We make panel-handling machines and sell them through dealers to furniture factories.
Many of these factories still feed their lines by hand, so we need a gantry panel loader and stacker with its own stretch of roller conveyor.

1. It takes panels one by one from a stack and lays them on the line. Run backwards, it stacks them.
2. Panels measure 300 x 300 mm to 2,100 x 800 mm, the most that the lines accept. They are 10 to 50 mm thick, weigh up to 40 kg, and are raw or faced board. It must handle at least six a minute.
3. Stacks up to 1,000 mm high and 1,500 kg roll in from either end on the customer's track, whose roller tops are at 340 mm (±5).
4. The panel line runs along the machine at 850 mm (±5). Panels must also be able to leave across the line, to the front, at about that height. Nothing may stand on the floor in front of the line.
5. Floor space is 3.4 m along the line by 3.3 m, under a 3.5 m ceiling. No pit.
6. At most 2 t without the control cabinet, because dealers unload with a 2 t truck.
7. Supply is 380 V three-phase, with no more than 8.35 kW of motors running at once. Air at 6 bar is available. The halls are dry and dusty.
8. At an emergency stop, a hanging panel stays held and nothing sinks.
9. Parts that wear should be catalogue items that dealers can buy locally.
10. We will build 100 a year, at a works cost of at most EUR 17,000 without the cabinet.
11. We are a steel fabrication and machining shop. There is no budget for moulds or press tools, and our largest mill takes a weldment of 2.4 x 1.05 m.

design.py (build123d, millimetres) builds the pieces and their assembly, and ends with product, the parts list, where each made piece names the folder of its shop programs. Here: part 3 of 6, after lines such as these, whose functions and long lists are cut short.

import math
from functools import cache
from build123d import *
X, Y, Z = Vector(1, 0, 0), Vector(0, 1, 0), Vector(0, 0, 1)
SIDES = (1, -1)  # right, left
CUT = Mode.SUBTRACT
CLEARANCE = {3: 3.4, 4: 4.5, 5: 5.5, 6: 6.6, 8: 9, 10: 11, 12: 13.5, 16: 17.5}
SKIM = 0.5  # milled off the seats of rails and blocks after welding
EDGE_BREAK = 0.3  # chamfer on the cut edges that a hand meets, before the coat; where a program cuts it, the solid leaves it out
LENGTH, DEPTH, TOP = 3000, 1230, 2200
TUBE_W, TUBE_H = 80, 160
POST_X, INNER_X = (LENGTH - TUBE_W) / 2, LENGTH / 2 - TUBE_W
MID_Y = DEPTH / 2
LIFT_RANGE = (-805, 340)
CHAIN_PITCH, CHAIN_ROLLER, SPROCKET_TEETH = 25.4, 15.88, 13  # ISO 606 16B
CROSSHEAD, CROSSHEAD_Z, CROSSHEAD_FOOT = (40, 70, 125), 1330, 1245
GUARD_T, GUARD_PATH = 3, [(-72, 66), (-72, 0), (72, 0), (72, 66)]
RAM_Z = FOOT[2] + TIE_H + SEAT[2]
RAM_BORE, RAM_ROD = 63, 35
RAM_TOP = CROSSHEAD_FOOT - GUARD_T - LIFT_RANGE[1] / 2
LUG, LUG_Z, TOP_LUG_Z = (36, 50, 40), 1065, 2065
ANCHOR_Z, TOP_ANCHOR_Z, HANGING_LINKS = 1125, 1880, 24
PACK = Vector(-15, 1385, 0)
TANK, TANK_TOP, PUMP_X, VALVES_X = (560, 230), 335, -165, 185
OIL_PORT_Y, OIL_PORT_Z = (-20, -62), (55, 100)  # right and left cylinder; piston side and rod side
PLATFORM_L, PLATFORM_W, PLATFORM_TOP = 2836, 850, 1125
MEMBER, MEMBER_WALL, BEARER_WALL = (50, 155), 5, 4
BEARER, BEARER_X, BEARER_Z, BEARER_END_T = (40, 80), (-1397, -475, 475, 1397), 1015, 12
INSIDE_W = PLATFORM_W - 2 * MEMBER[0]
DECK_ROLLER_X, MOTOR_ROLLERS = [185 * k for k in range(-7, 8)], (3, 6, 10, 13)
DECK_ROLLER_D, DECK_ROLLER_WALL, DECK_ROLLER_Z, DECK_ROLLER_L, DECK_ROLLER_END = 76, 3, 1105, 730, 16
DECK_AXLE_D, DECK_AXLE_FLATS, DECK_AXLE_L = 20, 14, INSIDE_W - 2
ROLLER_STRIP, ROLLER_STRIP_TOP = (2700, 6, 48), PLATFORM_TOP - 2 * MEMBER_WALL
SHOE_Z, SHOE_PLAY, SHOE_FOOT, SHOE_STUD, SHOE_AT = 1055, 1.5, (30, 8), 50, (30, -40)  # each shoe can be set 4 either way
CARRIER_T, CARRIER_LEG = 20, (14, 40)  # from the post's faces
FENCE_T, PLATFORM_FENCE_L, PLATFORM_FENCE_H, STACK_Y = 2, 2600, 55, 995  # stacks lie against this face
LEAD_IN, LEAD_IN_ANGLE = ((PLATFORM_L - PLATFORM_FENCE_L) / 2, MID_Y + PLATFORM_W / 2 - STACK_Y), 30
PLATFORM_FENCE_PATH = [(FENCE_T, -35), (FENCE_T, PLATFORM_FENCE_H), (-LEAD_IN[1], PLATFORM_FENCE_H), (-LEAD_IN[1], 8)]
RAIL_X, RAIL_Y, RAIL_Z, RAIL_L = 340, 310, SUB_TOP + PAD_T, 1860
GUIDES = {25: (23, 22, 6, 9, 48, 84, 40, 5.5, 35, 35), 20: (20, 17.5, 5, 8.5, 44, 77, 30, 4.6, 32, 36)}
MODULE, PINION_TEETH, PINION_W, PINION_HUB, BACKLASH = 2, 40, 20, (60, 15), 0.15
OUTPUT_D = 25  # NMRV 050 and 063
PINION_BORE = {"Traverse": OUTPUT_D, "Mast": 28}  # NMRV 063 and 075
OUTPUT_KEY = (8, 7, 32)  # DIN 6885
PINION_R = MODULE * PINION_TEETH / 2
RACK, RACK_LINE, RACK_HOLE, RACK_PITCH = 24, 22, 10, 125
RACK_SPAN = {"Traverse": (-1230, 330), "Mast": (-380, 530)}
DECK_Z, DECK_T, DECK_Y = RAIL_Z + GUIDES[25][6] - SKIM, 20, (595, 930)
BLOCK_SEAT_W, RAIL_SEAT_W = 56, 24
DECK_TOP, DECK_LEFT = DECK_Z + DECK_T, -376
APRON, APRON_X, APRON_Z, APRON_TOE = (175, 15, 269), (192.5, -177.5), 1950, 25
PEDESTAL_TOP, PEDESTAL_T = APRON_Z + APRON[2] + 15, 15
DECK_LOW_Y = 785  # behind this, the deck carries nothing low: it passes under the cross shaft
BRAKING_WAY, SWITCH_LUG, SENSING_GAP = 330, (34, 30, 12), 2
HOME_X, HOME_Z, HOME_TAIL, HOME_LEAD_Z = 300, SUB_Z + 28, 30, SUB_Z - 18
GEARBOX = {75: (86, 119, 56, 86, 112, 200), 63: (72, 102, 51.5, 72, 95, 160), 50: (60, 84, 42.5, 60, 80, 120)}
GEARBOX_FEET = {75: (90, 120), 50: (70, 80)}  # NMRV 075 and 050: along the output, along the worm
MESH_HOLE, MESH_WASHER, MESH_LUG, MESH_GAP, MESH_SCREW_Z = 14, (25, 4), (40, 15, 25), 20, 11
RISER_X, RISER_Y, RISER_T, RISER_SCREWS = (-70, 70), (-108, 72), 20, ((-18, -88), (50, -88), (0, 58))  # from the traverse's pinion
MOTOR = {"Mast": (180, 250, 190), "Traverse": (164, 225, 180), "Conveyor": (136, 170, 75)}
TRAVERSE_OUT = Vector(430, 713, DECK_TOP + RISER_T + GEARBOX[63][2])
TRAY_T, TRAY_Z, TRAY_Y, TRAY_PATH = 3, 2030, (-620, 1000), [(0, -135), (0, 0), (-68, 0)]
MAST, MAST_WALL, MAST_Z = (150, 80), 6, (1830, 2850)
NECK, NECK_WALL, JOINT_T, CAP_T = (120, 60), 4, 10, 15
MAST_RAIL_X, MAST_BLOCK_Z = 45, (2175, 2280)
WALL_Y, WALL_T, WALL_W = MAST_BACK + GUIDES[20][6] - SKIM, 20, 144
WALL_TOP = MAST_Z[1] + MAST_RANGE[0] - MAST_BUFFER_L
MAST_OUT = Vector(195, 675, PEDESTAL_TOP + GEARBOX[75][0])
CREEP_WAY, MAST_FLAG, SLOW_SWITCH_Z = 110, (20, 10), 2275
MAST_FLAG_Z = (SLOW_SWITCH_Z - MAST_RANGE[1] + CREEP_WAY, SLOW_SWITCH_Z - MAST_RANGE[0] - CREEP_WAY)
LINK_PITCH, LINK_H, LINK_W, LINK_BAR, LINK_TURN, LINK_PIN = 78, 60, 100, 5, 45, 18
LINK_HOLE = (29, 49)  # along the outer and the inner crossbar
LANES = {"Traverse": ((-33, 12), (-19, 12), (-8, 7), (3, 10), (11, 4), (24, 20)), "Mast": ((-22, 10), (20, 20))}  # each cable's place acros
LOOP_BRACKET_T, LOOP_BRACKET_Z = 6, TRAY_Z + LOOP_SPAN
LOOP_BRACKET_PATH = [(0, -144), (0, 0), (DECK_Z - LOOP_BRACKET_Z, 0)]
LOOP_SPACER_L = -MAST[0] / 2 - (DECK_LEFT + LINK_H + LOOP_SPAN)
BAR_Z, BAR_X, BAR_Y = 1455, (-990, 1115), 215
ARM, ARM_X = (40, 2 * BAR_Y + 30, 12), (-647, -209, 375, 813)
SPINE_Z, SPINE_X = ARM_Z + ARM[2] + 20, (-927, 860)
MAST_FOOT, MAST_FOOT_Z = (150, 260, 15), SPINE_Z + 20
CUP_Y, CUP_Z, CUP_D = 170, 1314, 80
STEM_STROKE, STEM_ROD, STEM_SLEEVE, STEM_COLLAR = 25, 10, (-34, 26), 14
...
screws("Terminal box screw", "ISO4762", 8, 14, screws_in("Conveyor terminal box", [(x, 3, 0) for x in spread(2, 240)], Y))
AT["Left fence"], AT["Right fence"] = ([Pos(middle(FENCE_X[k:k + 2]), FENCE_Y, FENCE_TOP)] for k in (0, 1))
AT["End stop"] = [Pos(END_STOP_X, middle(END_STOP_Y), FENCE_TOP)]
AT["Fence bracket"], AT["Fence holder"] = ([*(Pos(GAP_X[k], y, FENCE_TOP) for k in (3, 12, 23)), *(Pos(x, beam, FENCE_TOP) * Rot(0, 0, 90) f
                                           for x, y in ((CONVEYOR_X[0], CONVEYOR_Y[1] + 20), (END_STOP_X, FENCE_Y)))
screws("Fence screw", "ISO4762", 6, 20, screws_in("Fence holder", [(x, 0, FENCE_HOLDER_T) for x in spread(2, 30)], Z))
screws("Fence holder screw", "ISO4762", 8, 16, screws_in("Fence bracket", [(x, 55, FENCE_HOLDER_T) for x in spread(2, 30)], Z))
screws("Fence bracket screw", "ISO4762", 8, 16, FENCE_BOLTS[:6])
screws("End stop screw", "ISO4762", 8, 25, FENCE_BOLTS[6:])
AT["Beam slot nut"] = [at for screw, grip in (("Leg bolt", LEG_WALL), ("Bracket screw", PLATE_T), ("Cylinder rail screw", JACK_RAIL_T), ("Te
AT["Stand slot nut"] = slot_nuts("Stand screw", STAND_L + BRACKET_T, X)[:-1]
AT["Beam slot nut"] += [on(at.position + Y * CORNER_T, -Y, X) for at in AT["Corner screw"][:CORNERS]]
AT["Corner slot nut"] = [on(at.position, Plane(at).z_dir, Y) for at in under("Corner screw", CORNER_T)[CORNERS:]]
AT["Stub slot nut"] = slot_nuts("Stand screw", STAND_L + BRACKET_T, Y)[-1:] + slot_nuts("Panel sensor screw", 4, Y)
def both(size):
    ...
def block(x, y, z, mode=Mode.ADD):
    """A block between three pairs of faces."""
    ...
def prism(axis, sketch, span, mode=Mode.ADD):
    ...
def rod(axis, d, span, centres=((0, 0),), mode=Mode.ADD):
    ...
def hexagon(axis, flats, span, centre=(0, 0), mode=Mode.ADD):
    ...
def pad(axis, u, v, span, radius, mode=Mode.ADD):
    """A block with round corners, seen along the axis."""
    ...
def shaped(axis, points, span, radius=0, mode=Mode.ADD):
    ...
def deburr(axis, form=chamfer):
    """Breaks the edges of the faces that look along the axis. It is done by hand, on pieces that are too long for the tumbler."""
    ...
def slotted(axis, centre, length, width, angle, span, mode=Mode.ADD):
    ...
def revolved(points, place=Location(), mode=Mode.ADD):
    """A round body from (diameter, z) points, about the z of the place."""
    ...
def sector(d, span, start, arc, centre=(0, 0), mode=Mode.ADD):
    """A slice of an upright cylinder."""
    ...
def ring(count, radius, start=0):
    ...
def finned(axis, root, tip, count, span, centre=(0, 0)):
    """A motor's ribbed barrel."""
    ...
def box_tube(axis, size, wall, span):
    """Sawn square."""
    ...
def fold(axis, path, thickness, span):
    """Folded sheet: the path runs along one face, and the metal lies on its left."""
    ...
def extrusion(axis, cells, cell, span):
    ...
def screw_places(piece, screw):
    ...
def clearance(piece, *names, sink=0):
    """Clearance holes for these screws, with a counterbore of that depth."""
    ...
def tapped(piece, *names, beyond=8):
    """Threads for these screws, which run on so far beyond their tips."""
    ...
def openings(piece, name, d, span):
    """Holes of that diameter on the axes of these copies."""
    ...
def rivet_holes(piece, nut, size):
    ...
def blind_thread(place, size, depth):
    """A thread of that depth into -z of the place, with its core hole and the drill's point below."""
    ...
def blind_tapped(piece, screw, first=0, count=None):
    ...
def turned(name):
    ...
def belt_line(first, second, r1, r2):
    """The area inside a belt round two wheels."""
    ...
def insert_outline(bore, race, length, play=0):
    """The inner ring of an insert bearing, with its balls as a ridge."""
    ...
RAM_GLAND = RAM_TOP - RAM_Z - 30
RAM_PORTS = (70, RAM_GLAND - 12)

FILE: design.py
def make_lift_cylinder():
    top = RAM_TOP - RAM_Z
    with BuildPart() as barrel:
        pad("Z", both(130), both(130), (0, 18), 12)
        revolved([(0, 18), (84, 18), (84, 50), (76, 54), (76, top - 64), (84, top - 60), (84, top), (RAM_ROD + 0.1, top), (RAM_ROD + 0.1, RAM_GLAND), (RAM_BORE, RAM_GLAND), (RAM_BORE, 55), (0, 55)])
        rod("X", 24, (-60, -36), [(0, z) for z in RAM_PORTS])  # G3/8 ports
        clearance("Lift cylinder", "Cylinder bolt")
    return barrel.part


def make_lift_cylinder_rod():
    piston, shoulder = RAM_GLAND + LIFT_RANGE[0] / 2 - 2.5, CROSSHEAD_FOOT - GUARD_T - RAM_Z
    with BuildPart() as ram:
        revolved([(0, piston - 45), (RAM_BORE - 0.1, piston - 45), (RAM_BORE - 0.1, piston), (RAM_ROD, piston), (RAM_ROD, shoulder), (20, shoulder), (20, shoulder + 33), (0, shoulder + 33)])
    return ram.part


def make_lift_chain():
    pins = [(0, k * CHAIN_PITCH) for k in range(HANGING_LINKS + 1)]
    with BuildPart() as chain:
        for first, span in ((0, (12.7, 15.8)), (1, (8.5, 12.5))):
            with BuildSketch() as plates:
                with Locations(*[(0, z + CHAIN_PITCH / 2) for y, z in pins[first:-1:2]]):
                    Rectangle(15, CHAIN_PITCH)
                    with Locations((0, CHAIN_PITCH / 2), (0, -CHAIN_PITCH / 2)):
                        Circle(10.5)
            for s in SIDES:
                prism("X", plates.sketch, (s * span[0], s * span[1]))
        rod("X", CHAIN_ROLLER, both(17), pins[1:])
        rod("X", 8.28, both(36), pins)
    return chain.part


def make_chain_anchor(length):
    with BuildPart() as anchor:
        block(both(25), both(22), (-22, 10))
        rod("Z", 16, (-length, -22))
        rod("X", 8.4, both(25), mode=CUT)
    return anchor.part


def make_power_pack_tank():
    tie = DEPTH - PACK.Y
    with BuildPart() as tank:
        pad("Z", both(TANK[0]), both(TANK[1]), (40, TANK_TOP - 10), 10)
        pad("Z", both(TANK[0] - 6), both(TANK[1] - 6), (43, TANK_TOP - 10), 7, CUT)
        pad("Z", both(TANK[0] + 16), both(TANK[1] + 16), (TANK_TOP - 10, TANK_TOP), 12)
        rod("Z", 90, (TANK_TOP - 150, TANK_TOP - 10), [(PUMP_X, 0)])  # gear pump
        rod("Z", 50, (TANK_TOP, TANK_TOP + 45), [(30, 60)])
        for s in SIDES:
            block((s * 220, s * 270), both(TANK[1] - 20), (0, 40))
            block((s * 262, s * 268), (tie, -TANK[1] / 2), (60, 120))
            block((s * 262, s * 335), (tie, tie + 6), (60, 120))
        clearance("Power pack tank", "Power pack bolt")
        tapped("Power pack tank", "Pump motor screw", "Valve block screw")
    return tank.part


def make_power_pack_motor():
    with BuildPart() as motor:
        revolved([(0, 0), (240, 0), (240, 16), (184, 16), (170, 40), (0, 40)], Pos(PUMP_X, 0, TANK_TOP))
        finned("Z", 164, 190, 28, (TANK_TOP + 40, TANK_TOP + 250), (PUMP_X, 0))
        revolved([(0, 250), (192, 250), (192, 330), (160, 352), (0, 352)], Pos(PUMP_X, 0, TANK_TOP))
        pad("Y", (TANK_TOP + 80, TANK_TOP + 190), (PUMP_X - 55, PUMP_X + 55), (-140, -70), 10)
        clearance("Power pack motor", "Pump motor screw")
    return motor.part


def make_power_pack_valves():
    with BuildPart() as valves:
        block((VALVES_X - 40, VALVES_X + 40), (-85, 5), (TANK_TOP, TANK_TOP + 125))
        block((VALVES_X - 40, VALVES_X + 40), (-106, 26), (TANK_TOP, TANK_TOP + 15))
        pad("X", (-65, -15), (TANK_TOP + 125, TANK_TOP + 172), (VALVES_X - 45, VALVES_X + 60), 8)
        rod("X", 44, (VALVES_X - 150, VALVES_X - 90), [(-40, TANK_TOP + 55)])
        rod("X", 24, (VALVES_X - 90, VALVES_X), [(-40, TANK_TOP + 55)])
        rod("Y", 63, (-88, -60), [(TANK_TOP + 150, VALVES_X - 75)])  # gauge
        rod("Z", 14, (TANK_TOP + 55, TANK_TOP + 150), [(VALVES_X - 75, -44)])
        rod("Y", 14, (-62, -37), [(TANK_TOP + 148, VALVES_X - 75)])
        clearance("Power pack valves", "Valve block screw")
        rod("X", 22, (VALVES_X + 40, VALVES_X + 65), [(y, TANK_TOP + z) for y in OIL_PORT_Y for z in OIL_PORT_Z])
    return valves.part


# ================================================================ platform
def platform_member(name):
    with BuildPart() as member:
        box_tube("X", MEMBER, MEMBER_WALL, both(PLATFORM_L))
        clearance(name, "Bearer bolt, thread lock")
        openings(name, "Bearer bolt, thread lock", 18, (0, MEMBER[0]))  # the heads lie inside
        openings(name, "Motor roller axle", 12, (DECK_AXLE_L / 2, DECK_AXLE_L / 2 + MEMBER[0] / 2))  # the motor rollers' leads run inside the rear member
        rivet_holes(name, "Fence rivet nut", 6)
    return member.part


def make_platform_front_member():
    return platform_member("Platform front member")


def make_platform_rear_member():
    return platform_member("Platform rear member")


def make_bearer():
    with BuildPart() as bearer:
        box_tube("Y", BEARER[::-1], BEARER_WALL, both(INSIDE_W - 2 * BEARER_END_T))
    return bearer.part


def make_bearer_end():
    """Tapped plate that shuts a bearer."""
    with BuildPart() as plate:
        pad("Y", both(BEARER[1]), both(BEARER[0]), (0, BEARER_END_T), 2 * BEARER_WALL)
        tapped("Bearer end", "Bearer bolt, thread lock")
    return plate.part

def make_chain_lug():
    with BuildPart() as lug:
        block(*map(both, LUG))
        rod("Z", CLEARANCE[16], both(LUG[2]), mode=CUT)
    return lug.part


def make_shoe_carrier():
    """Its origin is the corner of the post that it reaches round."""
    (near, far), side, end = CARRIER_LEG, MID_Y - HALF_W - TUBE_H, PLATFORM_L / 2 - INNER_X
    tips = SHOE_AT[0] + 20, SHOE_AT[1] - 20
    with BuildPart() as carrier:
        shaped("Z", [(-far, tips[1]), (-near, tips[1]), (-near, near), (tips[0], near), (tips[0], far), (end, far), (end, side), (-far, side)], both(CARRIER_T))
        rod("X", 10, (-far, -near), [(SHOE_AT[1], 0)], CUT)
        rod("Y", 10, (near, far), [(0, SHOE_AT[0])], CUT)
    return carrier.part


def make_guide_shoe():
    """Screwed toward the post until it has its play over the whole lift, and locked by a nut."""
    (d, foot), end = SHOE_FOOT, -SHOE_FOOT[1] - SHOE_STUD
    with BuildPart() as shoe:
        revolved([(0, end), (10, end), (10, -foot), (d, -foot), (d, -1), (d - 2, 0), (0, 0)])
        hexagon("Z", 5, (end, end + 4), mode=CUT)
    return shoe.part


def make_roller_strip():
    """The flats of the rollers' axles drop into its slots, so that each roller lifts out alone."""
    length, thickness, height = ROLLER_STRIP
    top = ROLLER_STRIP_TOP - DECK_ROLLER_Z
    with BuildPart() as strip:
        block(both(length), (0, thickness), (top - height, top))
        deburr("Y")
        with BuildSketch() as slot:
            Circle(DECK_AXLE_D / 2)
            Rectangle(top, DECK_AXLE_D, align=(Align.MIN, Align.CENTER))
            Rectangle(2 * height, DECK_AXLE_FLATS + 0.4, mode=Mode.INTERSECT)
        with BuildSketch() as slots:
            with Locations(*[(0, x) for x in DECK_ROLLER_X]):
                add(slot.sketch)
        prism("Y", slots.sketch, (0, thickness), CUT)
    return strip.part


def make_platform_roller_tube():
    """Its bearings are left off."""
    with BuildPart() as tube:
        rod("Z", DECK_ROLLER_D, both(DECK_ROLLER_L))
        chamfer(tube.edges().filter_by(GeomType.CIRCLE), 2)
        rod("Z", DECK_ROLLER_D - 2 * DECK_ROLLER_WALL, both(DECK_ROLLER_L - 2 * DECK_ROLLER_END), mode=CUT)
        rod("Z", DECK_AXLE_D + 0.1, both(DECK_ROLLER_L), mode=CUT)
    return tube.part


def make_platform_roller_axle(motor=False):
    with BuildPart() as spindle:
        rod("Z", DECK_AXLE_D, both(DECK_AXLE_L))
        rod("Z", DECK_AXLE_D + 2, both(DECK_ROLLER_L - 2 * DECK_ROLLER_END - 0.1))
        if motor:
            rod("Z", DECK_ROLLER_D - 2 * DECK_ROLLER_WALL - 1, (0, 320))  # stator, gears and brake
        for s, way in square(2, 2):
            block((s * DECK_AXLE_FLATS / 2, s * DECK_AXLE_D), both(DECK_AXLE_D), (way * (INSIDE_W / 2 - ROLLER_STRIP[1] - 0.5), way * DECK_AXLE_L / 2), CUT)
    return spindle.part


def make_platform_fence():
    with BuildPart() as fence:
        fold("X", PLATFORM_FENCE_PATH, FENCE_T, both(PLATFORM_FENCE_L))
        cut_faces = fence.faces().filter_by(Plane.YZ) + fence.faces().filter_by(Plane.XY).sort_by(Axis.Z)[:2]
        chamfer([edge for edge in cut_faces.edges() if edge.length > FENCE_T + 0.1], EDGE_BREAK)
        clearance("Platform fence", "Platform fence screw, thread lock")
        tapped("Platform fence", "Stack sensor screw")
    return fence.part


def make_fence_lead_in():
    """Shuts an end of the fence, and steers a stack that comes in too far back."""
    length, width = LEAD_IN
    with BuildPart() as wedge:
        shaped("Z", [(0, 0), (length - width / math.tan(math.radians(LEAD_IN_ANGLE)), 0), (length, width), (0, width)], both(PLATFORM_FENCE_H))
        clearance("Fence lead-in", "Lead-in screw")
    return wedge.part


def make_stack_sensor():
    """Looks across the platform, and stops the motor rollers on the stack's edge."""
    with BuildPart() as sensor:
        pad("Z", both(32), both(32), (0, 20), 3)
        rod("Y", 14, (-18, -16), [(10, 0)])
        clearance("Stack sensor", "Stack sensor screw")
    return sensor.part


# ================================================================ guides and drives
def rail_outline(size, play=0):
    width, height = GUIDES[size][0] / 2 + play, GUIDES[size][1]
    half = [(width, 0), (width, 0.3 * height + play), (width - 3, 0.45 * height + play), (width - 3, 0.6 * height - play), (width, 0.75 * height - play), (width, height + play)]
    return half + [(-y, z) for y, z in half[::-1]]


def make_rail(axis, size, length):
    with BuildPart() as rail:
        shaped("X", rail_outline(size), both(length))
        clearance(f"{axis} rail", f"{axis} rail screw", sink=GUIDES[size][3])
    return rail.part


def make_block(axis, size):
    width, length, top, underside = GUIDES[size][4:8]
    with BuildPart() as carriage:
        block(both(length - 24), both(width), (underside, top))
        block(both(length), both(width - 2), (underside, top - 1.5))
        shaped("X", rail_outline(size, 0.03), both(length), mode=CUT)
        tapped(f"{axis} block", f"{axis} block screw", beyond=2)
    return carriage.part


def make_rack(axis):
    """y = 0 is its pitch line, and a gap stands at x = 0."""
    span, pitch, flank = RACK_SPAN[axis], math.pi * MODULE, math.tan(math.radians(20))
    tooth = lambda y: pitch / 4 + y * flank
    centres = [(k + 0.5) * pitch for k in range(math.ceil(span[0] / pitch), math.floor(span[1] / pitch))]
    teeth = [(x + s * tooth(y), y) for x in centres for s, y in ((-1, 1.25 * MODULE), (-1, -MODULE), (1, -MODULE), (1, 1.25 * MODULE))]
    with BuildPart() as rack:
        shaped("Z", [(span[0], RACK_LINE), (span[0], 1.25 * MODULE), *teeth, (span[1], 1.25 * MODULE), (span[1], RACK_LINE)], (0, RACK))
        clearance(f"{axis} rack", f"{axis} rack screw", sink=7)
    return rack.part


def involute_teeth():
    base, root, tip = PINION_R * math.cos(math.radians(20)), PINION_R - 1.25 * MODULE, PINION_R + MODULE
    involute = lambda r: math.tan(math.acos(min(base / r, 1))) - math.acos(min(base / r, 1))
    half = lambda r: (math.pi * MODULE / 2 - BACKLASH) / (2 * PINION_R) + involute(PINION_R) - involute(r)
    polar = lambda r, a: (r * math.cos(a), r * math.sin(a))
    step, radii = 2 * math.pi / PINION_TEETH, (root, PINION_R, tip + 0.2)
    with BuildSketch() as gap:
        with BuildLine():
            one = ThreePointArc(*[polar(r, half(r)) for r in radii])
            other = ThreePointArc(*[polar(r, step - half(r)) for r in radii])
            Line(one @ 0, other @ 0)
            Line(one @ 1, other @ 1)
        make_face()
    with BuildSketch() as gaps:
        with PolarLocations(0, PINION_TEETH):
            add(gap.sketch)
    prism("Z", gaps.sketch, (0, PINION_W), CUT)


PINION_KEYWAY = {axis: bore / 2 + 3.3 for axis, bore in PINION_BORE.items()}


def make_pinion(axis):
    with BuildPart() as pinion:
        turned(f"{axis} pinion")
        involute_teeth()
        block((0, PINION_KEYWAY[axis]), both(OUTPUT_KEY[0]), (0, PINION_W + PINION_HUB[1]), CUT)
        tapped(f"{axis} pinion", "Pinion set screw", beyond=1)
    return pinion.part


def make_traverse_pinion():
    return make_pinion("Traverse")


def make_mast_pinion():
    return make_pinion("Mast")


DRIVE_SIZE = {"Traverse": 63, "Mast": 75, "Conveyor": 50}


def wheel_outline(size, play=0):
    """Worm wheel and hub about the output, as (diameter, x)."""
    rim, half, hub = 1.6 * size - 0.4 + 20 * play, 0.25 * size + play, 40 + 2 * play
    return [(0, -GEARBOX[size][2]), (hub, -GEARBOX[size][2]), (hub, -half), (rim, -half), (rim, half), (hub, half), (hub, GEARBOX[size][2]), (0, GEARBOX[size][2])]


def rotor_outline(axis, play=0):
    """Worm, shaft, rotor core and fan about the worm's axis, as (diameter, y)."""
    size, (d, body, cowl) = DRIVE_SIZE[axis], MOTOR[axis]
    face, shaft, room = GEARBOX[size][4] + 12, 18 + 2 * play, 8 * play
    steps = [(0.4 * size + 20 * play, -0.5 * size - play, 0.5 * size + play), (0.45 * d + 12 * play, face + 0.25 * body - room, face + 0.75 * body + room), (0.7 * d + 40 * play, face + body + cowl - 45 - room, face + body + cowl - 25 + room)]
    start = 12 - GEARBOX[size][3] - room
    return [(0, start), (shaft, start), *(p for big, a, b in steps for p in ((shaft, a), (big, a), (big, b), (shaft, b))), (0, steps[-1][2])]


def make_gearbox(axis):
    size = DRIVE_SIZE[axis]
    foot, top, half_w, half_l, face, flange = GEARBOX[size]
    worm = on((0, 0, size), Y)
    with BuildPart() as housing:
        pad("X", both(2 * half_l - 12), (-foot, top - 8), both(2 * half_w - 20), 10)
        for z in spread(5, 0.24 * size):  # cooling ribs
            block(both(2 * half_w - 34), both(2 * half_l), (z - 0.1 * size - 2, z - 0.1 * size + 2))
        pad("X", both(2 * half_l), (-foot, 28 - foot), both(2 * half_w), 6)
        for s in SIDES:
            pad("X", sorted((s * half_l, s * (half_l - 28))), (0.25 * size, top), both(2 * half_w), 6)
        rod("X", 1.6 * size, both(2 * half_w))
        for s in SIDES:
            rod("X", 0.26 * size, (s * half_w, s * (half_w - 7)), ring(6, 0.58 * size, 30), CUT)
        barrel = 2 * (top - size) - 16
        revolved([(0, -half_l), (barrel - 14, -half_l), (barrel - 14, -half_l - 4), (barrel, -half_l - 4), (barrel, half_l), (flange - 50, face - 12), (flange, face - 12), (flange, face), (0, face)], worm)
        for u, v in ring(4, flange / 2 - 14, 45):  # heads of the motor's bolts
            hexagon("Y", 13, (face - 18, face - 12), (size + u, v))
        revolved(wheel_outline(size, 0.05), on((0, 0, 0), X), CUT)
        revolved(rotor_outline(axis, 0.05), worm, CUT)
        if axis == "Traverse":
            clearance("Traverse gearbox", "Traverse gearbox screw, thread lock")
        else:
            tapped(f"{axis} gearbox", f"{axis} gearbox screw, thread lock", beyond=3)
        tapped(f"{axis} gearbox", "Encoder screw", beyond=2)
    return housing.part


def make_motor(axis):
    size, (d, body, cowl) = DRIVE_SIZE[axis], MOTOR[axis]
    face, flange = GEARBOX[size][4:]
    shaft, start, end = on((0, 0, size), Y), face + 12, face + 12 + body + cowl
    with BuildPart() as motor:
        revolved([(0, face), (flange, face), (flange, start), (d - 40, start), (d - 40, start + 14), (d - 8, start + 24), (d - 8, start + 36), (0, start + 36)], shaft)
        finned("Y", d - 26, d, 28, (start + 36, start + body - 14), (size, 0))
        revolved([(0, start + body - 14), (d + 6, start + body - 14), (d + 6, start + body + 22), (d, start + body + 26), (d, end - 16), (d - 28, end), (d - 48, end), (d - 48, end - 5), (0, end - 5)], shaft)
        rod("Y", 12, (end - 10, end - 5), [(size + u, v) for u, v in ring(12, 0.26 * d) + ring(5, 0.11 * d)], CUT)
        reach, lid = d / 2 + 42, (start + 45, start + 45 + 0.62 * d)
        plate, seat = (start + 70, start + 150), (d / 2 - 16, d / 2 + 1)  # the name plate's boss
        if axis == "Traverse":  # the terminal box stands upright on each
            pad("Z", both(40), plate, [size + z for z in seat], 3)
            pad("X", lid, (size - 0.28 * d, size + 0.28 * d), (-d / 3, -reach), 8)
            pad("X", (lid[0] - 5, lid[1] + 5), (size - 0.28 * d - 5, size + 0.28 * d + 5), (-reach, -reach - 12), 12)
        else:
            pad("X", plate, (size - 20, size + 20), seat, 3)
            pad("Z", both(0.56 * d), lid, (size + d / 3, size + reach), 8)
            pad("Z", both(0.56 * d + 10), (lid[0] - 5, lid[1] + 5), (size + reach, size + reach + 12), 12)
        revolved(rotor_outline(axis, 0.05), shaft, CUT)
    return motor.part


def make_rotor(axis):
    """Motor shaft with its rotor and worm."""
    with BuildPart() as rotor:
        revolved(rotor_outline(axis), on((0, 0, DRIVE_SIZE[axis]), Y))
    return rotor.part


def make_worm_wheel(axis):
    """Wheel and output shaft in one."""
    size = DRIVE_SIZE[axis]
    with BuildPart() as wheel:
        revolved(wheel_outline(size), on((0, 0, 0), X))
        if axis == "Conveyor":
            rod("X", OUTPUT_D, (-DRIVE_REACH - 19, 0))
        else:
            way, end = (1 if axis == "Traverse" else -1), PINION_FACE[axis]
            rod("X", 34, (0, way * (end - PINION_W - PINION_HUB[1])))
            rod("X", PINION_BORE[axis], (0, way * end))
            slotted("Z", (way * (end - 18), 0), OUTPUT_KEY[2], OUTPUT_KEY[0], 0, (PINION_BORE[axis] / 2 - 4, PINION_BORE[axis]), CUT)
            rod("X", 10, (-way * (GEARBOX[size][2] + 60), 0))  # for the encoder
    return wheel.part


def make_worm_cover():
    with BuildPart() as cover:
        revolved([(0, 0), (58.05, 0), (58.05, 5), (52, 7), (44, 7), (42, 5), (0, 5)])
    return cover.part


def make_worm_end_plate():
    """Holds the worm's front bearing; its four screws are drawn as heads."""
    with BuildPart() as plate:
        pad("Z", both(78), both(78), (0, 5), 12)
        rod("Z", 10, (5, 11), square(56, 56))
        for centre in square(56, 56):
            hexagon("Z", 5, (7, 11), centre, CUT)
        rod("Z", 59, (0, 5), mode=CUT)
    return plate.part


def make_encoder():
    """A hollow-shaft encoder on its bell."""
    with BuildPart() as encoder:
        revolved([(52, 0), (98, 0), (98, 4), (64, 4), (64, 48), (58, 48), (58, 92), (52, 96), (0, 96), (0, 64), (10.2, 64), (10.2, 44), (52, 44)])
        pad("Y", (12, 38), both(30), both(70), 6, CUT)
        rod("Y", 14, (0, 44), [(76, 0)])
        clearance("Encoder", "Encoder screw")
    return encoder.part


def make_proximity_switch(nose):
    with BuildPart() as switch:
        rod("Z", 12, (-HOME_TAIL, nose - SENSING_GAP))
        hexagon("Z", 17, (0, 4))
    return switch.part


def switch_case(name):
    pad("Z", both(28), both(64), (0, 25), 3)
    rod("Y", 14, (32, 50), [(12, 0)])
    clearance(name, "Switch screw")


def make_limit_switch():
    """Its lever can be set to either side."""
    with BuildPart() as switch:
        switch_case("Limit switch")
        pad("Z", both(20), (LEVER_Y - 10, LEVER_Y + 10), (0, 25), 3)
        rod("Z", 8.1, (10, 25), [(0, LEVER_Y)], CUT)
        for start in (-LEVER_SWING - 15, 165 - LEVER_PAST):
            sector(16.2, (10, 14.1), start, LEVER_SWING + LEVER_PAST + 30, (0, LEVER_Y), CUT)
    return switch.part


def make_switch_lever():
    with BuildPart() as lever:
        rod("Z", 8, (10, 29))
        sector(16, (10, 14), -15, 30)
        slotted("Z", (LEVER_L / 2, 0), LEVER_L + 12, 12, 0, (26, 29))
        rod("Z", 6, (24, 26), [(LEVER_L, 0)])
        rod("Z", LEVER_ROLLER, (12, 24), [(LEVER_L, 0)])
    return lever.part


def make_height_sensor():
    """Looks down past the cups: ends the mast's descent on the panel, and tells that the panel hangs."""
    with BuildPart() as sensor:
        switch_case("Height sensor")
        rod("Y", 18, (-36, -32), [(12, 0)])
    return sensor.part


# ================================================================ carriage and mast
def make_chain_tray():
    with BuildPart() as tray:
        fold("Y", TRAY_PATH, TRAY_T, both(extent(TRAY_Y)))
        clearance("Chain tray", "Tray screw", "Traverse cable chain screw")
    return tray.part

def make_carriage_deck():
    depth, notch, span = extent(DECK_Y), WALL_Y + 1 - DECK_Y[0], (0, DECK_T)
    with BuildPart() as deck:
        shaped("Z", [(DECK_LEFT, 0), (-205, 0), (-205, notch + 25), (-78, notch + 25), (-78, notch), (105, notch), (105, 0), (500, 0), (500, 200), (385, depth), (DECK_LEFT, depth)], span)
        pad("Z", (-285, -45), (165, 295), span, 25, CUT)
        pad("Z", (45, 285), (230, 295), span, 25, CUT)
        rod("Z", 2 * PINION_R + 10, span, [(TRAVERSE_OUT.X, TRAVERSE_OUT.Y - DECK_Y[0])], CUT)
        rod("Z", 20, span, [(at.position.X, at.position.Y - DECK_Y[0]) for at in AT["Mast gearbox screw, thread lock"]], CUT)  # for the driver
        rod("Z", 8, span, [(0, AT["Mast buffer"][1].position.Y - DECK_Y[0])], CUT)
        rod("Z", CLEARANCE[8], span, [(-250, 100), (200, 205)], CUT)  # to hold it on the mill
        for s in SIDES:
            block([s * RAIL_X + x for x in both(BLOCK_SEAT_W)], (0, depth), (0, SKIM), CUT)
        clearance("Carriage deck", "Traverse block screw", sink=7)
        openings("Carriage deck", "Riser screw", MESH_HOLE, (-40, 0))
        tapped("Carriage deck", "Earth screw", beyond=DECK_T)
    return deck.part


def make_left_apron():
    """Its toe widens the weld that takes a buffer's blow."""
    side, weld = APRON[0] / 2, DECK_TOP - APRON_Z
    with BuildPart() as apron:
        shaped("Y", [(0, -side - APRON_TOE), (0, side), (APRON[2], side), (APRON[2], -side), (weld + APRON_TOE, -side), (weld, -side - APRON_TOE)], (-APRON[1], 0))
    return apron.part


def make_right_apron():
    with BuildPart() as apron:
        block(both(APRON[0]), (-APRON[1], 0), (0, APRON[2]))
        tapped("Right apron", "Dog screw")
    return apron.part


def make_pedestal_cheek():
    with BuildPart() as cheek:
        block(both(12), (0, DECK_LOW_Y - DECK_Y[0]), (0, PEDESTAL_TOP - PEDESTAL_T - DECK_TOP))
    return cheek.part


def make_pedestal_top():
    with BuildPart() as plate:
        pad("Z", both(180), (DECK_Y[0] - APRON[1] - MAST_OUT.Y, 135), (-PEDESTAL_T, 0), 5)
        openings("Pedestal top", "Mast gearbox screw, thread lock", MESH_HOLE, (-35, 0))
    return plate.part


def make_gearbox_riser():
    """Slides on the deck with the traverse's gearbox."""
    with BuildPart() as riser:
        pad("Z", RISER_X, RISER_Y, (0, RISER_T), 6)
        rod("Z", 50, (0, RISER_T), mode=CUT)
        tapped("Gearbox riser", "Traverse gearbox screw, thread lock", "Riser screw")
        blind_thread(on((RISER_X[0], 0, MESH_SCREW_Z), -X), 10, 22)
    return riser.part


def mesh_lug(hole):
    with BuildPart() as lug:
        block(both(MESH_LUG[0]), (0, MESH_LUG[1]), (0, MESH_LUG[2]))
        rod("Y", hole, (0, MESH_LUG[1]), [(MESH_SCREW_Z, 0)], CUT)
    return lug.part


def make_draw_lug():
    """Its screw draws the traverse's pinion toward the rack."""
    return mesh_lug(CLEARANCE[10])


def make_jack_lug():
    """Its screw pushes the mast's pinion toward the rack."""
    return mesh_lug(10)


def make_carriage_wall():
    with BuildPart() as wall:
        block(both(WALL_W), (0, WALL_T), (0, WALL_TOP - DECK_TOP))
        for s in SIDES:
            block([s * MAST_RAIL_X + x for x in both(BLOCK_SEAT_W)], (0, SKIM), (0, WALL_TOP - DECK_TOP), CUT)
        clearance("Carriage wall", "Mast block screw")
        openings("Carriage wall", "Slow switch", 12, (-WALL_T, 0))  # M12 x 1
        blind_thread(Pos(0, WALL_T / 2, WALL_TOP - DECK_TOP), 8, 15)
    return wall.part


def make_carriage_gusset():
    foot, height = DECK_LOW_Y - WALL_Y - WALL_T, SLOW_SWITCH_Z - 25 - DECK_TOP
    with BuildPart() as gusset:
        shaped("X", [(0, 0), (foot, 0), (foot, 20), (20, height), (0, height)], both(12))
    return gusset.part


def make_loop_bracket():
    with BuildPart() as bracket:
        fold("Y", LOOP_BRACKET_PATH, LOOP_BRACKET_T, both(130))
        tapped("Loop bracket", "Mast cable chain screw", "Traverse cable chain screw")
    return bracket.part


def make_switch_dog():
    """Trips the mast's two limit switches."""
    with BuildPart() as dog:
        shaped("Z", [(-60, -27), (40, -27), (40, 0), (0, 0), (0, -8), (-60, -8)], (0, extent(DOG_Z)))
        clearance("Switch dog", "Dog screw")
    return dog.part


def make_mast_tube():
    with BuildPart() as tube:
        box_tube("Z", MAST, MAST_WALL, both(extent(MAST_Z)))
        for s in SIDES:
            block([s * MAST_RAIL_X + x for x in both(RAIL_SEAT_W)], (MAST[1] / 2 - SKIM, MAST[1] / 2), both(extent(MAST_Z)), CUT)
        tapped("Mast tube", "Mast rail screw", "Mast rack screw", "Switch screw", beyond=2)
        rod("Y", 14, (-MAST[1] / 2, 0), [(MAST_HOLE[1] - middle(MAST_Z), MAST_HOLE[0])], CUT)  # the top switch's lead runs down inside
    return tube.part


def make_mast_neck():
    with BuildPart() as neck:
        box_tube("Z", NECK, NECK_WALL, both(extent(NECK_Z)))
        tapped("Mast neck", "Switch screw", "Box screw", beyond=2)
        rod("Y", 14, (-NECK[1] / 2, 0), [(BOX_Z + BOX_INLET[1] - middle(NECK_Z), BOX_X + BOX_INLET[0])], CUT)  # into the junction box
    return neck.part


def make_mast_cap():
    """Its tongue meets the upper buffer, and is narrow enough for the cutter to run out of both rail seats."""
    side, front, back, tongue = MAST[0] / 2, -MAST[1] / 2, MAST[1] / 2 - 1, MAST_RAIL_X - RAIL_SEAT_W / 2 - 4
    with BuildPart() as cap:
        shaped("Z", [(-side, front), (side, front), (side, back), (tongue, back), (tongue, 100), (-tongue, 100), (-tongue, back), (-side, back)], (0, CAP_T), 2 * MAST_WALL)
    return cap.part


def make_mast_joint_plate():
    with BuildPart() as plate:
        pad("Z", both(MAST[0] - 2), both(MAST[1] - 2), (0, JOINT_T), 2 * MAST_WALL - 1)
        rod("Z", 24, (0, JOINT_T), [(-35, 0)], CUT)
    return plate.part


def make_mast_foot():
    with BuildPart() as foot:
        pad("Z", both(MAST_FOOT[0]), (-35, MAST_FOOT[1] - 35), (0, MAST_FOOT[2]), 6)
        clearance("Mast foot", "Spine screw")
    return foot.part


def make_mast_stop():
    """Meets the lower buffer at the top of the stroke."""
    with BuildPart() as stop:
        shaped("X", [(0, 0), (0, -70), (95, -15), (95, 0)], both(20))
    return stop.part


def make_mast_flag():
    """Covers the slow switch while the mast may run at full speed."""
    with BuildPart() as flag:
        block(both(MAST_FLAG[0]), (0, MAST_FLAG[1]), both(extent(MAST_FLAG_Z)))
        deburr("Z")
    return flag.part


def make_loop_spacer():
    with BuildPart() as spacer:
        block((-LOOP_SPACER_L, 0), both(60), both(30))
        blind_tapped("Loop spacer", "Mast cable chain screw", 2)
    return spacer.part


@cache
def make_cable_chain_link():
    """From one pivot along x to the next; the chain bends toward -z."""
    side, half = LINK_W / 2, LINK_H / 2
    with BuildPart() as link:
        for s in SIDES:
            for pivot, far, faces, pin in ((0, LINK_PITCH - half - 0.5, (side - 5, side), LINK_PIN + 0.2), (LINK_PITCH, half + 0.5, (side - 10, side - 5.2), LINK_PIN)):
                span = (s * faces[0], s * faces[1])
                rod("Y", LINK_H, span, [(0, pivot)])
                block((pivot, far), span, both(LINK_H))
                rod("Y", pin, span, [(0, pivot)], CUT)
            block((half + 0.5, LINK_PITCH - half - 0.5), (s * (side - 10), s * side), both(LINK_H))
        for s, x in zip(SIDES, LINK_HOLE):
            bar = (s * (half - LINK_BAR), s * half)
            block((x - 9, x + 9), both(LINK_W - 10 - 0.4 * (s < 0)), bar)
            rod("Z", CLEARANCE[6], bar, [(x, y) for y in (-20, 20)], CUT)
    return link.part


def make_cable_clamp(axis):
    """Clips into an end link and takes the cables' pull."""
    span = (LINK_PITCH - 19, LINK_PITCH - 10)
    with BuildPart() as clamp:
        block(span, both(LINK_W - 19.6), both(LINK_H - 16))
        for y, d in LANES[axis]:
            rod("X", d, span, [(y, 0)], CUT)
    return clamp.part


def make_cable_chain_pin():
    with BuildPart() as pin:
        rod("Z", LINK_PIN, (-10, 0))
    return pin.part


# ================================================================ suction head
def make_head_spine():
    with BuildPart() as spine:
        extrusion("X", (2, 1), 40, both(extent(SPINE_X)))
        deburr("X")
        tapped("Head spine", "Switch plate screw", beyond=4)
    return spine.part


def make_head_arm():
    with BuildPart() as arm:
        block(both(ARM[0]), both(ARM[1]), (0, ARM[2]))
        deburr("Y")
        clearance("Head arm", "Arm screw", "Bar screw")
    return arm.part


def make_cup_bar():
    with BuildPart() as bar:
        extrusion("X", (1, 1), 30, both(extent(BAR_X)))
    return bar.part


def make_cup_holder():
    """Its origin lies on the stem; the tongue runs in the bar's slot."""
    with BuildPart() as holder:
        shaped("X", HOLDER_SECTION, HOLDER_X)
        rod("Z", 16, both(HOLDER_H), mode=CUT)
        clearance("Cup holder", "Holder screw")
    return holder.part


def make_sprung_stem():
    """The sleeve of a level compensator; the spring lies inside it."""
    with BuildPart() as stem:
        rod("Z", 16, STEM_SLEEVE)
        hexagon("Z", 22, (HOLDER_H / 2, STEM_SLEEVE[1]))
        rod("Z", STEM_ROD + 0.1, STEM_SLEEVE, mode=CUT)
    return stem.part


def make_stem_rod():
    """Slides in the sleeve between two collars, with the tee on its top and a barb for the cup."""
    seat, collar, top = CUP_Z + CUP_H - BAR_Z, STEM_SLEEVE[0] - STEM_STROKE, STEM_SLEEVE[1] + STEM_COLLAR
    with BuildPart() as stem:
        revolved([(0, seat - 21), (11, seat - 21), (15, seat - 17), (12, seat - 17), (12, seat), (15.6, seat), (15.6, seat + 12), (14, seat + 12), (14, collar), (STEM_ROD, collar),
                  (STEM_ROD, STEM_SLEEVE[1]), (16, STEM_SLEEVE[1]), (16, top), (0, top)])
        rod("Z", 5, (seat - 21, top), mode=CUT)
        rod("Z", 10, (top - 12, top), mode=CUT)
    return stem.part


TEE_SEAT = STEM_SLEEVE[1] + STEM_COLLAR
SENSING_PORT = (0, 20, TEE_SEAT + 5)


def make_tube_tee(sensing=False):
    """Push-in tee; its valve shuts when the cup is not covered. A sensing tee has a port between that valve and the cup."""
    seat = TEE_SEAT
    with BuildPart() as tee:
        revolved([(0, seat - 10), (10, seat - 10), (10, seat), (18, seat), (18, STEM_TEE), (0, STEM_TEE)])
        rod("X", 20, both(TEE_L), [(0, STEM_TEE)])
        rod("X", 8, both(TEE_L), [(0, STEM_TEE)], CUT)
        for s in SIDES:
            rod("X", 12, (s * TEE_L / 2, s * 8), [(0, STEM_TEE)], CUT)
        if sensing:
            rod("Y", 9, (8, SENSING_PORT[1]), [(SENSING_PORT[2], 0)])
            rod("Y", 4, (0, SENSING_PORT[1]), [(SENSING_PORT[2], 0)], CUT)
        rod("Z", 5, (seat - 10, STEM_TEE), mode=CUT)
    return tee.part


def make_tee_plug():
    """Shuts the last tee of a run."""
    with BuildPart() as plug:
        revolved([(0, -13), (11, -13), (12.04, -12), (12.04, 0), (15, 0), (15, 5), (0, 5)])
    return plug.part


def make_tube_branch():
    """Feeds the four runs of tees of a zone."""
    with BuildPart() as branch:
        rod("Z", 21, (-10, 0))
        hexagon("Z", 24, (0, 6))
        pad("Z", both(2 * BRANCH_PITCH + 2), both(2 * BRANCH_PITCH + 2), (6, BRANCH_L), 8)
        rod("Z", 15, (-10, 16), mode=CUT)
        rod("Z", 12, (10, BRANCH_L), square(BRANCH_PITCH, BRANCH_PITCH), CUT)
    return branch.part


def make_suction_cup():
    with BuildPart() as cup:
        revolved([(CUP_D, 0), (CUP_D, 1.5), (44, 12), (24, 20), (22, CUP_H), (11.6, CUP_H), (11.6, 15), (20, 15), (42, 7.5), (CUP_D - 6, 0)])
    return cup.part


def make_vacuum_valve():
    """At rest it joins the cups to the blower; switched, it shuts the blower off and vents the cups through its rear port."""
    with BuildPart() as valve:
        pad("Z", both(90), both(56), (0, 4), 5)
        rod("Z", 54, (4, 62))
        pad("Z", both(56), both(56), (54, 66), 6)
        hexagon("X", 26, both(VALVE_L), (0, VALVE_PORT_Z))
        rod("Y", 22, (0, 42), [(VALVE_PORT_Z, 0)])
        rod("Y", 15, (28, 42), [(VALVE_PORT_Z, 0)], CUT)
        rod("X", 16, both(VALVE_L), [(0, VALVE_PORT_Z)], CUT)
        for s in SIDES:
            rod("X", 21, (s * VALVE_L / 2, s * (VALVE_L / 2 - 14)), [(0, VALVE_PORT_Z)], CUT)  # G1/2
        clearance("Vacuum valve", "Valve screw")
    return valve.part


def make_vacuum_valve_coil():
    with BuildPart() as coil:
        rod("Z", 46, (66, 122))
        hexagon("Z", 17, (122, 132))
        block((-42, -18), both(28), (84, 114))
    return coil.part


def make_vacuum_filter():
    """Its non-return valve keeps the cups from venting through a blower that has stopped."""
    with BuildPart() as body:
        pad("Z", both(30), (-30, 20), (0, 4), 3)
        rod("Z", 16, (4, 75), [(0, 8)])
        pad("Y", (75, 115), both(50), (-10, 26), 5)
        rod("Z", 18, (115, 165), [(0, 8)])
        clearance("Vacuum filter", "Valve screw")
    return body.part


def make_vacuum_switch():
    """Reads the first cup of a zone."""
    with BuildPart() as switch:
        pad("Z", both(30), (-30, 20), (0, 4), 3)
        pad("Z", both(30), (-10, 20), (4, 34), 3)
        clearance("Vacuum switch", "Valve screw")
    return switch.part


def make_switch_plate():
    y, z = HEIGHT_SENSOR_AT
    with BuildPart() as plate:
        shaped("X", [(-40, -20), (40, -20), (y + 20, z - 32), (y + 20, z + 32), (y - 20, z + 32), (-40, 20)], (-SWITCH_PLATE_T, 0), 4)
        clearance("Switch plate", "Switch plate screw")
        tapped("Switch plate", "Switch screw")
    return plate.part


BOX_GLANDS = spread(7, 18)


def make_junction_box():
    with BuildPart() as box:
        pad("Z", both(BOX[0]), both(BOX[1]), (0, BOX[2]), 8)
        rod("Y", 17, (-BOX[1] / 2 - 16, 0), [(BOX_GLAND_Z, x) for x in BOX_GLANDS])
        pad("Z", both(BOX[0] - 2 * BOX_WALL), both(BOX[1] - 2 * BOX_WALL), (BOX_WALL, BOX[2]), 5, CUT)
        rod("Y", 12, (-BOX[1], 0), [(BOX_GLAND_Z, x) for x in BOX_GLANDS], CUT)
        rod("Z", 14, (0, BOX_WALL), [BOX_INLET], CUT)
        rod("Z", 14, (BOX_WALL, BOX[2]), square(BOX[0] - 18, BOX[1] - 18))
        rod("Z", 8, (BOX_WALL, BOARD_BOSS), square(*BOARD_HOLES))
        clearance("Junction box", "Box screw")
        tapped("Junction box", "Board screw", "Lid screw", beyond=1.5)
    return box.part


def make_junction_box_lid():
    top = BOX[2] + BOX_LID
    with BuildPart() as lid:
        pad("Z", both(BOX[0]), both(BOX[1]), (BOX[2], top), 8)
        chamfer(lid.faces().sort_by(Axis.Z)[-1].edges(), 2)
        pad("Z", both(BOX[0] - 2 * BOX_WALL), both(BOX[1] - 2 * BOX_WALL), (BOX[2], top - BOX_WALL), 5, CUT)
        rod("Z", 14, (BOX[2], top - 2), square(BOX[0] - 18, BOX[1] - 18))
        clearance("Junction box lid", "Lid screw", sink=5)
    return lid.part


def make_head_board():
    """Drives the valves and gathers the head's switches."""
    with BuildPart() as board:
        block(both(BOARD[0]), both(BOARD[1]), (0, BOARD[2]))
        rod("Z", 3.2, (0, BOARD[2]), square(*BOARD_HOLES), CUT)
    return board.part


# ================================================================ conveyor
def make_conveyor_leg():
    with BuildPart() as leg:
        box_tube("Z", LEG, LEG_WALL, both(extent(LEG_Z)))
        clearance("Conveyor leg", "Leg foot bolt", "Leg bolt")
        openings("Conveyor leg", "Leg bolt", 15, (0, LEG[1]))  # the heads lie inside
        rod("Y", CLEARANCE[10], (-LEG[1] / 2, 0), [(LEG_HOLE_Z[1] - middle(LEG_Z), x) for x in spread(2, LEG_BOLT_X)], CUT)
    return leg.part


def make_leg_foot():
    """Its ear takes an M12 floor anchor, which keeps the conveyor where it was set to the head."""
    side, face = LEG_FOOT[0] / 2, LEG_FOOT[1] / 2
    with BuildPart() as foot:
        shaped("Z", [(-side, -face), (side, -face), (side, face), (0, face), (0, face + 50), (-side, face + 50)], (0, LEG_FOOT[2]), 2 * LEG_WALL)
        rod("Z", 14, (0, LEG_FOOT[2]), [(-side / 2, face + 28)], CUT)
    return foot.part


def make_leg_tongue():
    """Slides inside a leg to level the conveyor, and is clamped there by the nut plate."""
    width, thickness, height = LEG_TONGUE
    with BuildPart() as tongue:
        block(both(width), (0, thickness), (0, height))
        for x in spread(2, LEG_BOLT_X):
            slotted("Y", (height, x), 2 * (height - 35), CLEARANCE[10], 0, (0, thickness), CUT)
    return tongue.part


def make_leg_nut_plate():
    with BuildPart() as plate:
        block(both(LEG_TONGUE[0]), (0, LEG_TONGUE[1]), both(30))
        tapped("Leg nut plate", "Leg foot bolt")
    return plate.part


def make_leg_tie():
    with BuildPart() as tie:
        box_tube("Y", LEG_TIE[::-1], LEG_WALL, both(extent(LEG_Y) - LEG[1]))
    return tie.part


def make_conveyor_beam():
    with BuildPart() as beam:
        extrusion("X", (1, 4), 40, both(extent(CONVEYOR_X)))
        deburr("X")
        tapped("Conveyor beam", "End stop screw", beyond=4)
    return beam.part


def make_stub_beam():
    with BuildPart() as beam:
        extrusion("Z", (1, 1), 40, (0, STUB_L))
    return beam.part


def make_corner_bracket():
    with BuildPart() as bracket:
        shaped("X", [(0, 0), (0, 38), (-CORNER_T, 38), (-38, CORNER_T), (-38, 0)], both(36))
        block(both(28), (-40, -CORNER_T), (CORNER_T, 40), CUT)
        clearance("Corner bracket", "Corner screw")
    return bracket.part


def make_panel_sensor():
    with BuildPart() as sensor:
        pad("Z", (-34, 18), both(28), (0, 4), 3)
        pad("Z", (-14, 18), both(22), (4, 34), 4)
        rod("Z", 14, (34, 37), [(2, 0)])
        clearance("Panel sensor", "Panel sensor screw")
    return sensor.part


def make_roller_stand():
    with BuildPart() as stand:
        extrusion("Z", (1, 1), 30, (0, STAND_L))
    return stand.part


def make_roller_bracket():
    with BuildPart() as bracket:
        fold("X", BRACKET_PATH, BRACKET_T, both(30))
        clearance("Roller bracket", "Stand screw", "Axle screw")
    return bracket.part


def make_roller_tube(name):
    """Tube and sleeve in one."""
    with BuildPart() as tube:
        turned(name)
    return tube.part


def make_roller_axle(name):
    outside = TURNED[name][0]
    with BuildPart() as spindle:
        turned(name)
        for (d, z), way in ((outside[0], -Z), (outside[-1], Z)):
            blind_thread(on((0, 0, z), way), 6, AXLE_THREAD)
    return spindle.part


def make_roller_bearing_cup():
    """Its bearing is left off."""
    with BuildPart() as cup:
        turned("Roller bearing cup")
    return cup.part


def make_roller_grooved_cup():
    with BuildPart() as cup:
        turned("Roller grooved cup")
    return cup.part


def make_round_belt(centres):
    radius = (GROOVE_D + ROUND_BELT) / 2
    path = belt_line((0, 0), (centres, 0), radius, radius).wire()
    with BuildPart() as belt:
        with BuildSketch(Plane(path @ 0, z_dir=path % 0)):
            Circle(ROUND_BELT / 2)
        sweep(path=path)
    return belt.part


def make_transfer_belt():
    """From the shaft's pulley up over the heel, clear of the rollers' belts, and out round the nose."""
    with BuildPart() as belt:
        for radius, mode in ((PULLEY_R + BELT_T, Mode.ADD), (PULLEY_R, CUT)):
            with BuildSketch() as face:
                Polygon((0, 0), HEEL, NOSE, align=None)
                offset(amount=radius)
            prism("X", face.sketch, both(BELT_W), mode)
    return belt.part


def make_belt_drive_belt():
    motor = (DRIVE_Y - BELT_Y, DRIVE_Z - BELT_Z)
    with BuildPart() as belt:
        for radius, mode in ((PULLEY_R + BELT_T, Mode.ADD), (PULLEY_R, CUT)):
            prism("X", belt_line((0, 0), motor, radius, radius), both(BELT_W), mode)
    return belt.part


def make_round_belt_pulley():
    with BuildPart() as pulley:
        turned("Round belt pulley")
        tapped("Round belt pulley", "Pulley set screw", beyond=2)
    return pulley.part


def make_belt_pulley():
    with BuildPart() as pulley:
        turned("Belt pulley")
        tapped("Belt pulley", "Pulley set screw", beyond=2)
    return pulley.part


def make_nose_pulley():
    with BuildPart() as pulley:
        turned("Nose pulley")
    return pulley.part


def make_nose_pin():
    with BuildPart() as pin:
        turned("Nose pin")
        blind_thread(Pos(0, 0, BELT_ARM_X), 6, NOSE_THREAD)
    return pin.part


def make_motor_shelf():
    """Carries a conveyor gearmotor under the rollers."""
    with BuildPart() as shelf:
        fold("X", MOTOR_SHELF_PATH, PLATE_T, both(MOTOR_SHELF_W))
        for x, y in square(*[middle(GEARBOX_FEET[50])] * 2):  # the gearbox may stand either way round
            slotted("Z", (x, DRIVE_Y - REAR_INSIDE + y), 16.5, CLEARANCE[8], -45 if x * y > 0 else 45, (0, PLATE_T), CUT)
        for at in screw_places("Motor shelf", "Bracket screw")[:4]:
            slotted("Y", (at.position.Z, at.position.X), CLEARANCE[8] + TAKE_UP, CLEARANCE[8], 0, (-PLATE_T, 0), CUT)
    return shelf.part


def make_belt_shaft():
    """Ground bar h7, which drives all belts and is the pivot of their arms."""
    with BuildPart() as shaft:
        rod("Z", OUTPUT_D, both(extent(BELT_SHAFT_X)))
    return shaft.part


def make_belt_shaft_bracket():
    with BuildPart() as bracket:
        fold("Z", SHAFT_BRACKET_PATH, PLATE_T, [z - BELT_Z for z in SHAFT_BRACKET_Z])
        rod("X", OUTPUT_D + 2, (-PLATE_T, 0), [(BELT_Y - REAR_INSIDE, 0)], CUT)
        clearance("Belt shaft bracket", "Bracket screw", "Belt bearing bolt")
    return bracket.part


def make_belt_bearing_housing():
    with BuildPart() as housing:
        for s in SIDES:
            prism("Z", belt_line((0, 0), (s * 49.5, 0), 34, 15), (0, 13))
        revolved([(0, 13), (66, 13), (60, 26), (0, 26)])
        revolved(insert_outline(0, 40, 36, 0.04), mode=CUT)
        clearance("Belt bearing housing", "Belt bearing bolt")
    return housing.part


def make_belt_bearing_insert():
    with BuildPart() as insert:
        revolved(insert_outline(OUTPUT_D, 40, 36))
        block(both(50), both(50), (0, 2), CUT)
        tapped("Belt bearing insert", "Collar set screw", beyond=2)
    return insert.part


def make_belt_arm():
    span, top = (BELT_ARM_X, BELT_ARM_X + BELT_ARM_T), ARM_TOP - 4
    pin = (AT["Belt arm"][0].inverse() * AT["Rod pin"][0]).position
    with BuildPart() as arm:
        shaped("X", [(28, -28), (28, 28), (HEEL[0] + 20, top), (NOSE[0] + 60, top), (NOSE[0] - 16, NOSE[1] + 16), (NOSE[0] - 16, NOSE[1] - 16), (pin.Y - 110, pin.Z + 10), (pin.Y - 30, pin.Z - 18), (-30, -28)], span, 14)
        rod("X", BUSH_D, span, mode=CUT)
        slotted("X", (pin.Y - 2.5, pin.Z), 22, JACK_PIN + 0.3, 0, span, CUT)
        clearance("Belt arm", "Nose screw", "Strip screw")
    return arm.part


def make_belt_slide_strip():
    """Bears the belt's upper run."""
    with BuildPart() as strip:
        block((BELT_ARM_X - 22, BELT_ARM_X), (NOSE[0] + 42, HEEL[0] - 42), (ARM_TOP - 24.5, ARM_TOP - 0.5))
        tapped("Belt slide strip", "Strip screw", beyond=12)
    return strip.part


def make_arm_bush():
    """Lets an arm tilt on the turning shaft, and holds it upright against the belt's pull."""
    (flange_d, flange_t), bore, outside = BUSH_FLANGE, OUTPUT_D + 0.1, BUSH_D + BUSH_FIT
    with BuildPart() as bush:
        revolved([(bore, -flange_t), (flange_d, -flange_t), (flange_d, 0), (outside, 0), (outside, BUSH_END), (bore, BUSH_END)])
    return bush.part


def make_shaft_collar():
    with BuildPart() as collar:
        revolved([(OUTPUT_D, 0), (40, 0), (40, 14), (OUTPUT_D, 14)])
        tapped("Shaft collar", "Collar set screw", beyond=2)
    return collar.part


def make_cylinder_rail():
    with BuildPart() as rail:
        fold("X", JACK_RAIL_PATH, JACK_RAIL_T, both(extent(JACK_RAIL_X)))
        rod("Z", JACK_NOSE[0] + 0.5, (0, JACK_RAIL_T), [(x + JACK_X - middle(JACK_RAIL_X), JACK_Y - FRONT_INSIDE) for x in BELT_X], CUT)
        clearance("Cylinder rail", "Cylinder rail screw")
        tapped("Cylinder rail", "Air valve screw", "Air regulator screw", "Earth screw", "Cover screw")
    return rail.part


def make_rail_cover():
    with BuildPart() as cover:
        fold("X", COVER_PATH, COVER_T, both(COVER_L))
        clearance("Rail cover", "Cover screw")
    return cover.part


JACK_FLOOR, JACK_PISTON, JACK_FOOT = -150, 20, -215


def make_air_cylinder():
    ceiling = JACK_FLOOR + JACK_PISTON + JACK_STROKE
    with BuildPart() as barrel:
        revolved([(0, JACK_FOOT), (42, JACK_FOOT), (42, JACK_FOOT + 28), (36, JACK_FOOT + 28), (36, -30), (40, -30), (40, 0), (JACK_NOSE[0], 0), JACK_NOSE, (12.1, JACK_NOSE[1]), (12.1, ceiling), (32, ceiling), (32, JACK_FLOOR), (0, JACK_FLOOR)])
    return barrel.part


def make_air_cylinder_rod():
    pin = JACK_PIN_Z - JACK_Z
    with BuildPart() as ram:
        revolved([(0, JACK_FLOOR), (31.9, JACK_FLOOR), (31.9, JACK_FLOOR + JACK_PISTON), (12, JACK_FLOOR + JACK_PISTON), (12, pin - 22), (0, pin - 22)])
        block(both(JACK_EYE), both(JACK_EYE), (pin - 22, pin + 10))
        rod("X", 6, both(JACK_EYE), [(0, pin)], CUT)
    return ram.part


def make_rod_pin():
    """A shoulder screw: it runs in the arm's slot, and its head keeps the arm upright against the rod's eye."""
    shoulder = BELT_ARM_T + 2
    with BuildPart() as pin:
        revolved([(0, -11), (6, -11), (6, 0), (JACK_PIN, 0), (JACK_PIN, shoulder), (13, shoulder), (13, shoulder + 5.5), (0, shoulder + 5.5)])
        hexagon("Z", 4, (shoulder + 2, shoulder + 5.5), mode=CUT)
    return pin.part


def make_air_regulator():
    """The works' air is plugged in on its right."""
    with BuildPart() as regulator:
        pad("Z", both(70), both(40), (0, 4), 4)
        rod("Z", 36, (4, 70))
        pad("Z", both(40), both(40), (70, 105), 4)
        rod("Z", 28, (105, 135))
        rod("Y", 40, (-38, -20), [(88, 0)])
        rod("X", 13, (-30, 50), [(0, 88)])
        rod("X", 6, (-30, 50), [(0, 88)], CUT)
        clearance("Air regulator", "Air regulator screw")
    return regulator.part


def make_earth_lug():
    """One each for frame, conveyor and carriage, on bare metal under a screw of its own."""
    with BuildPart() as lug:
        slotted("Z", (7, 0), 24, 10, 0, (0, 1))
        rod("X", 6, (10, 22), [(0, 3.5)])
        clearance("Earth lug", "Earth screw")
    return lug.part
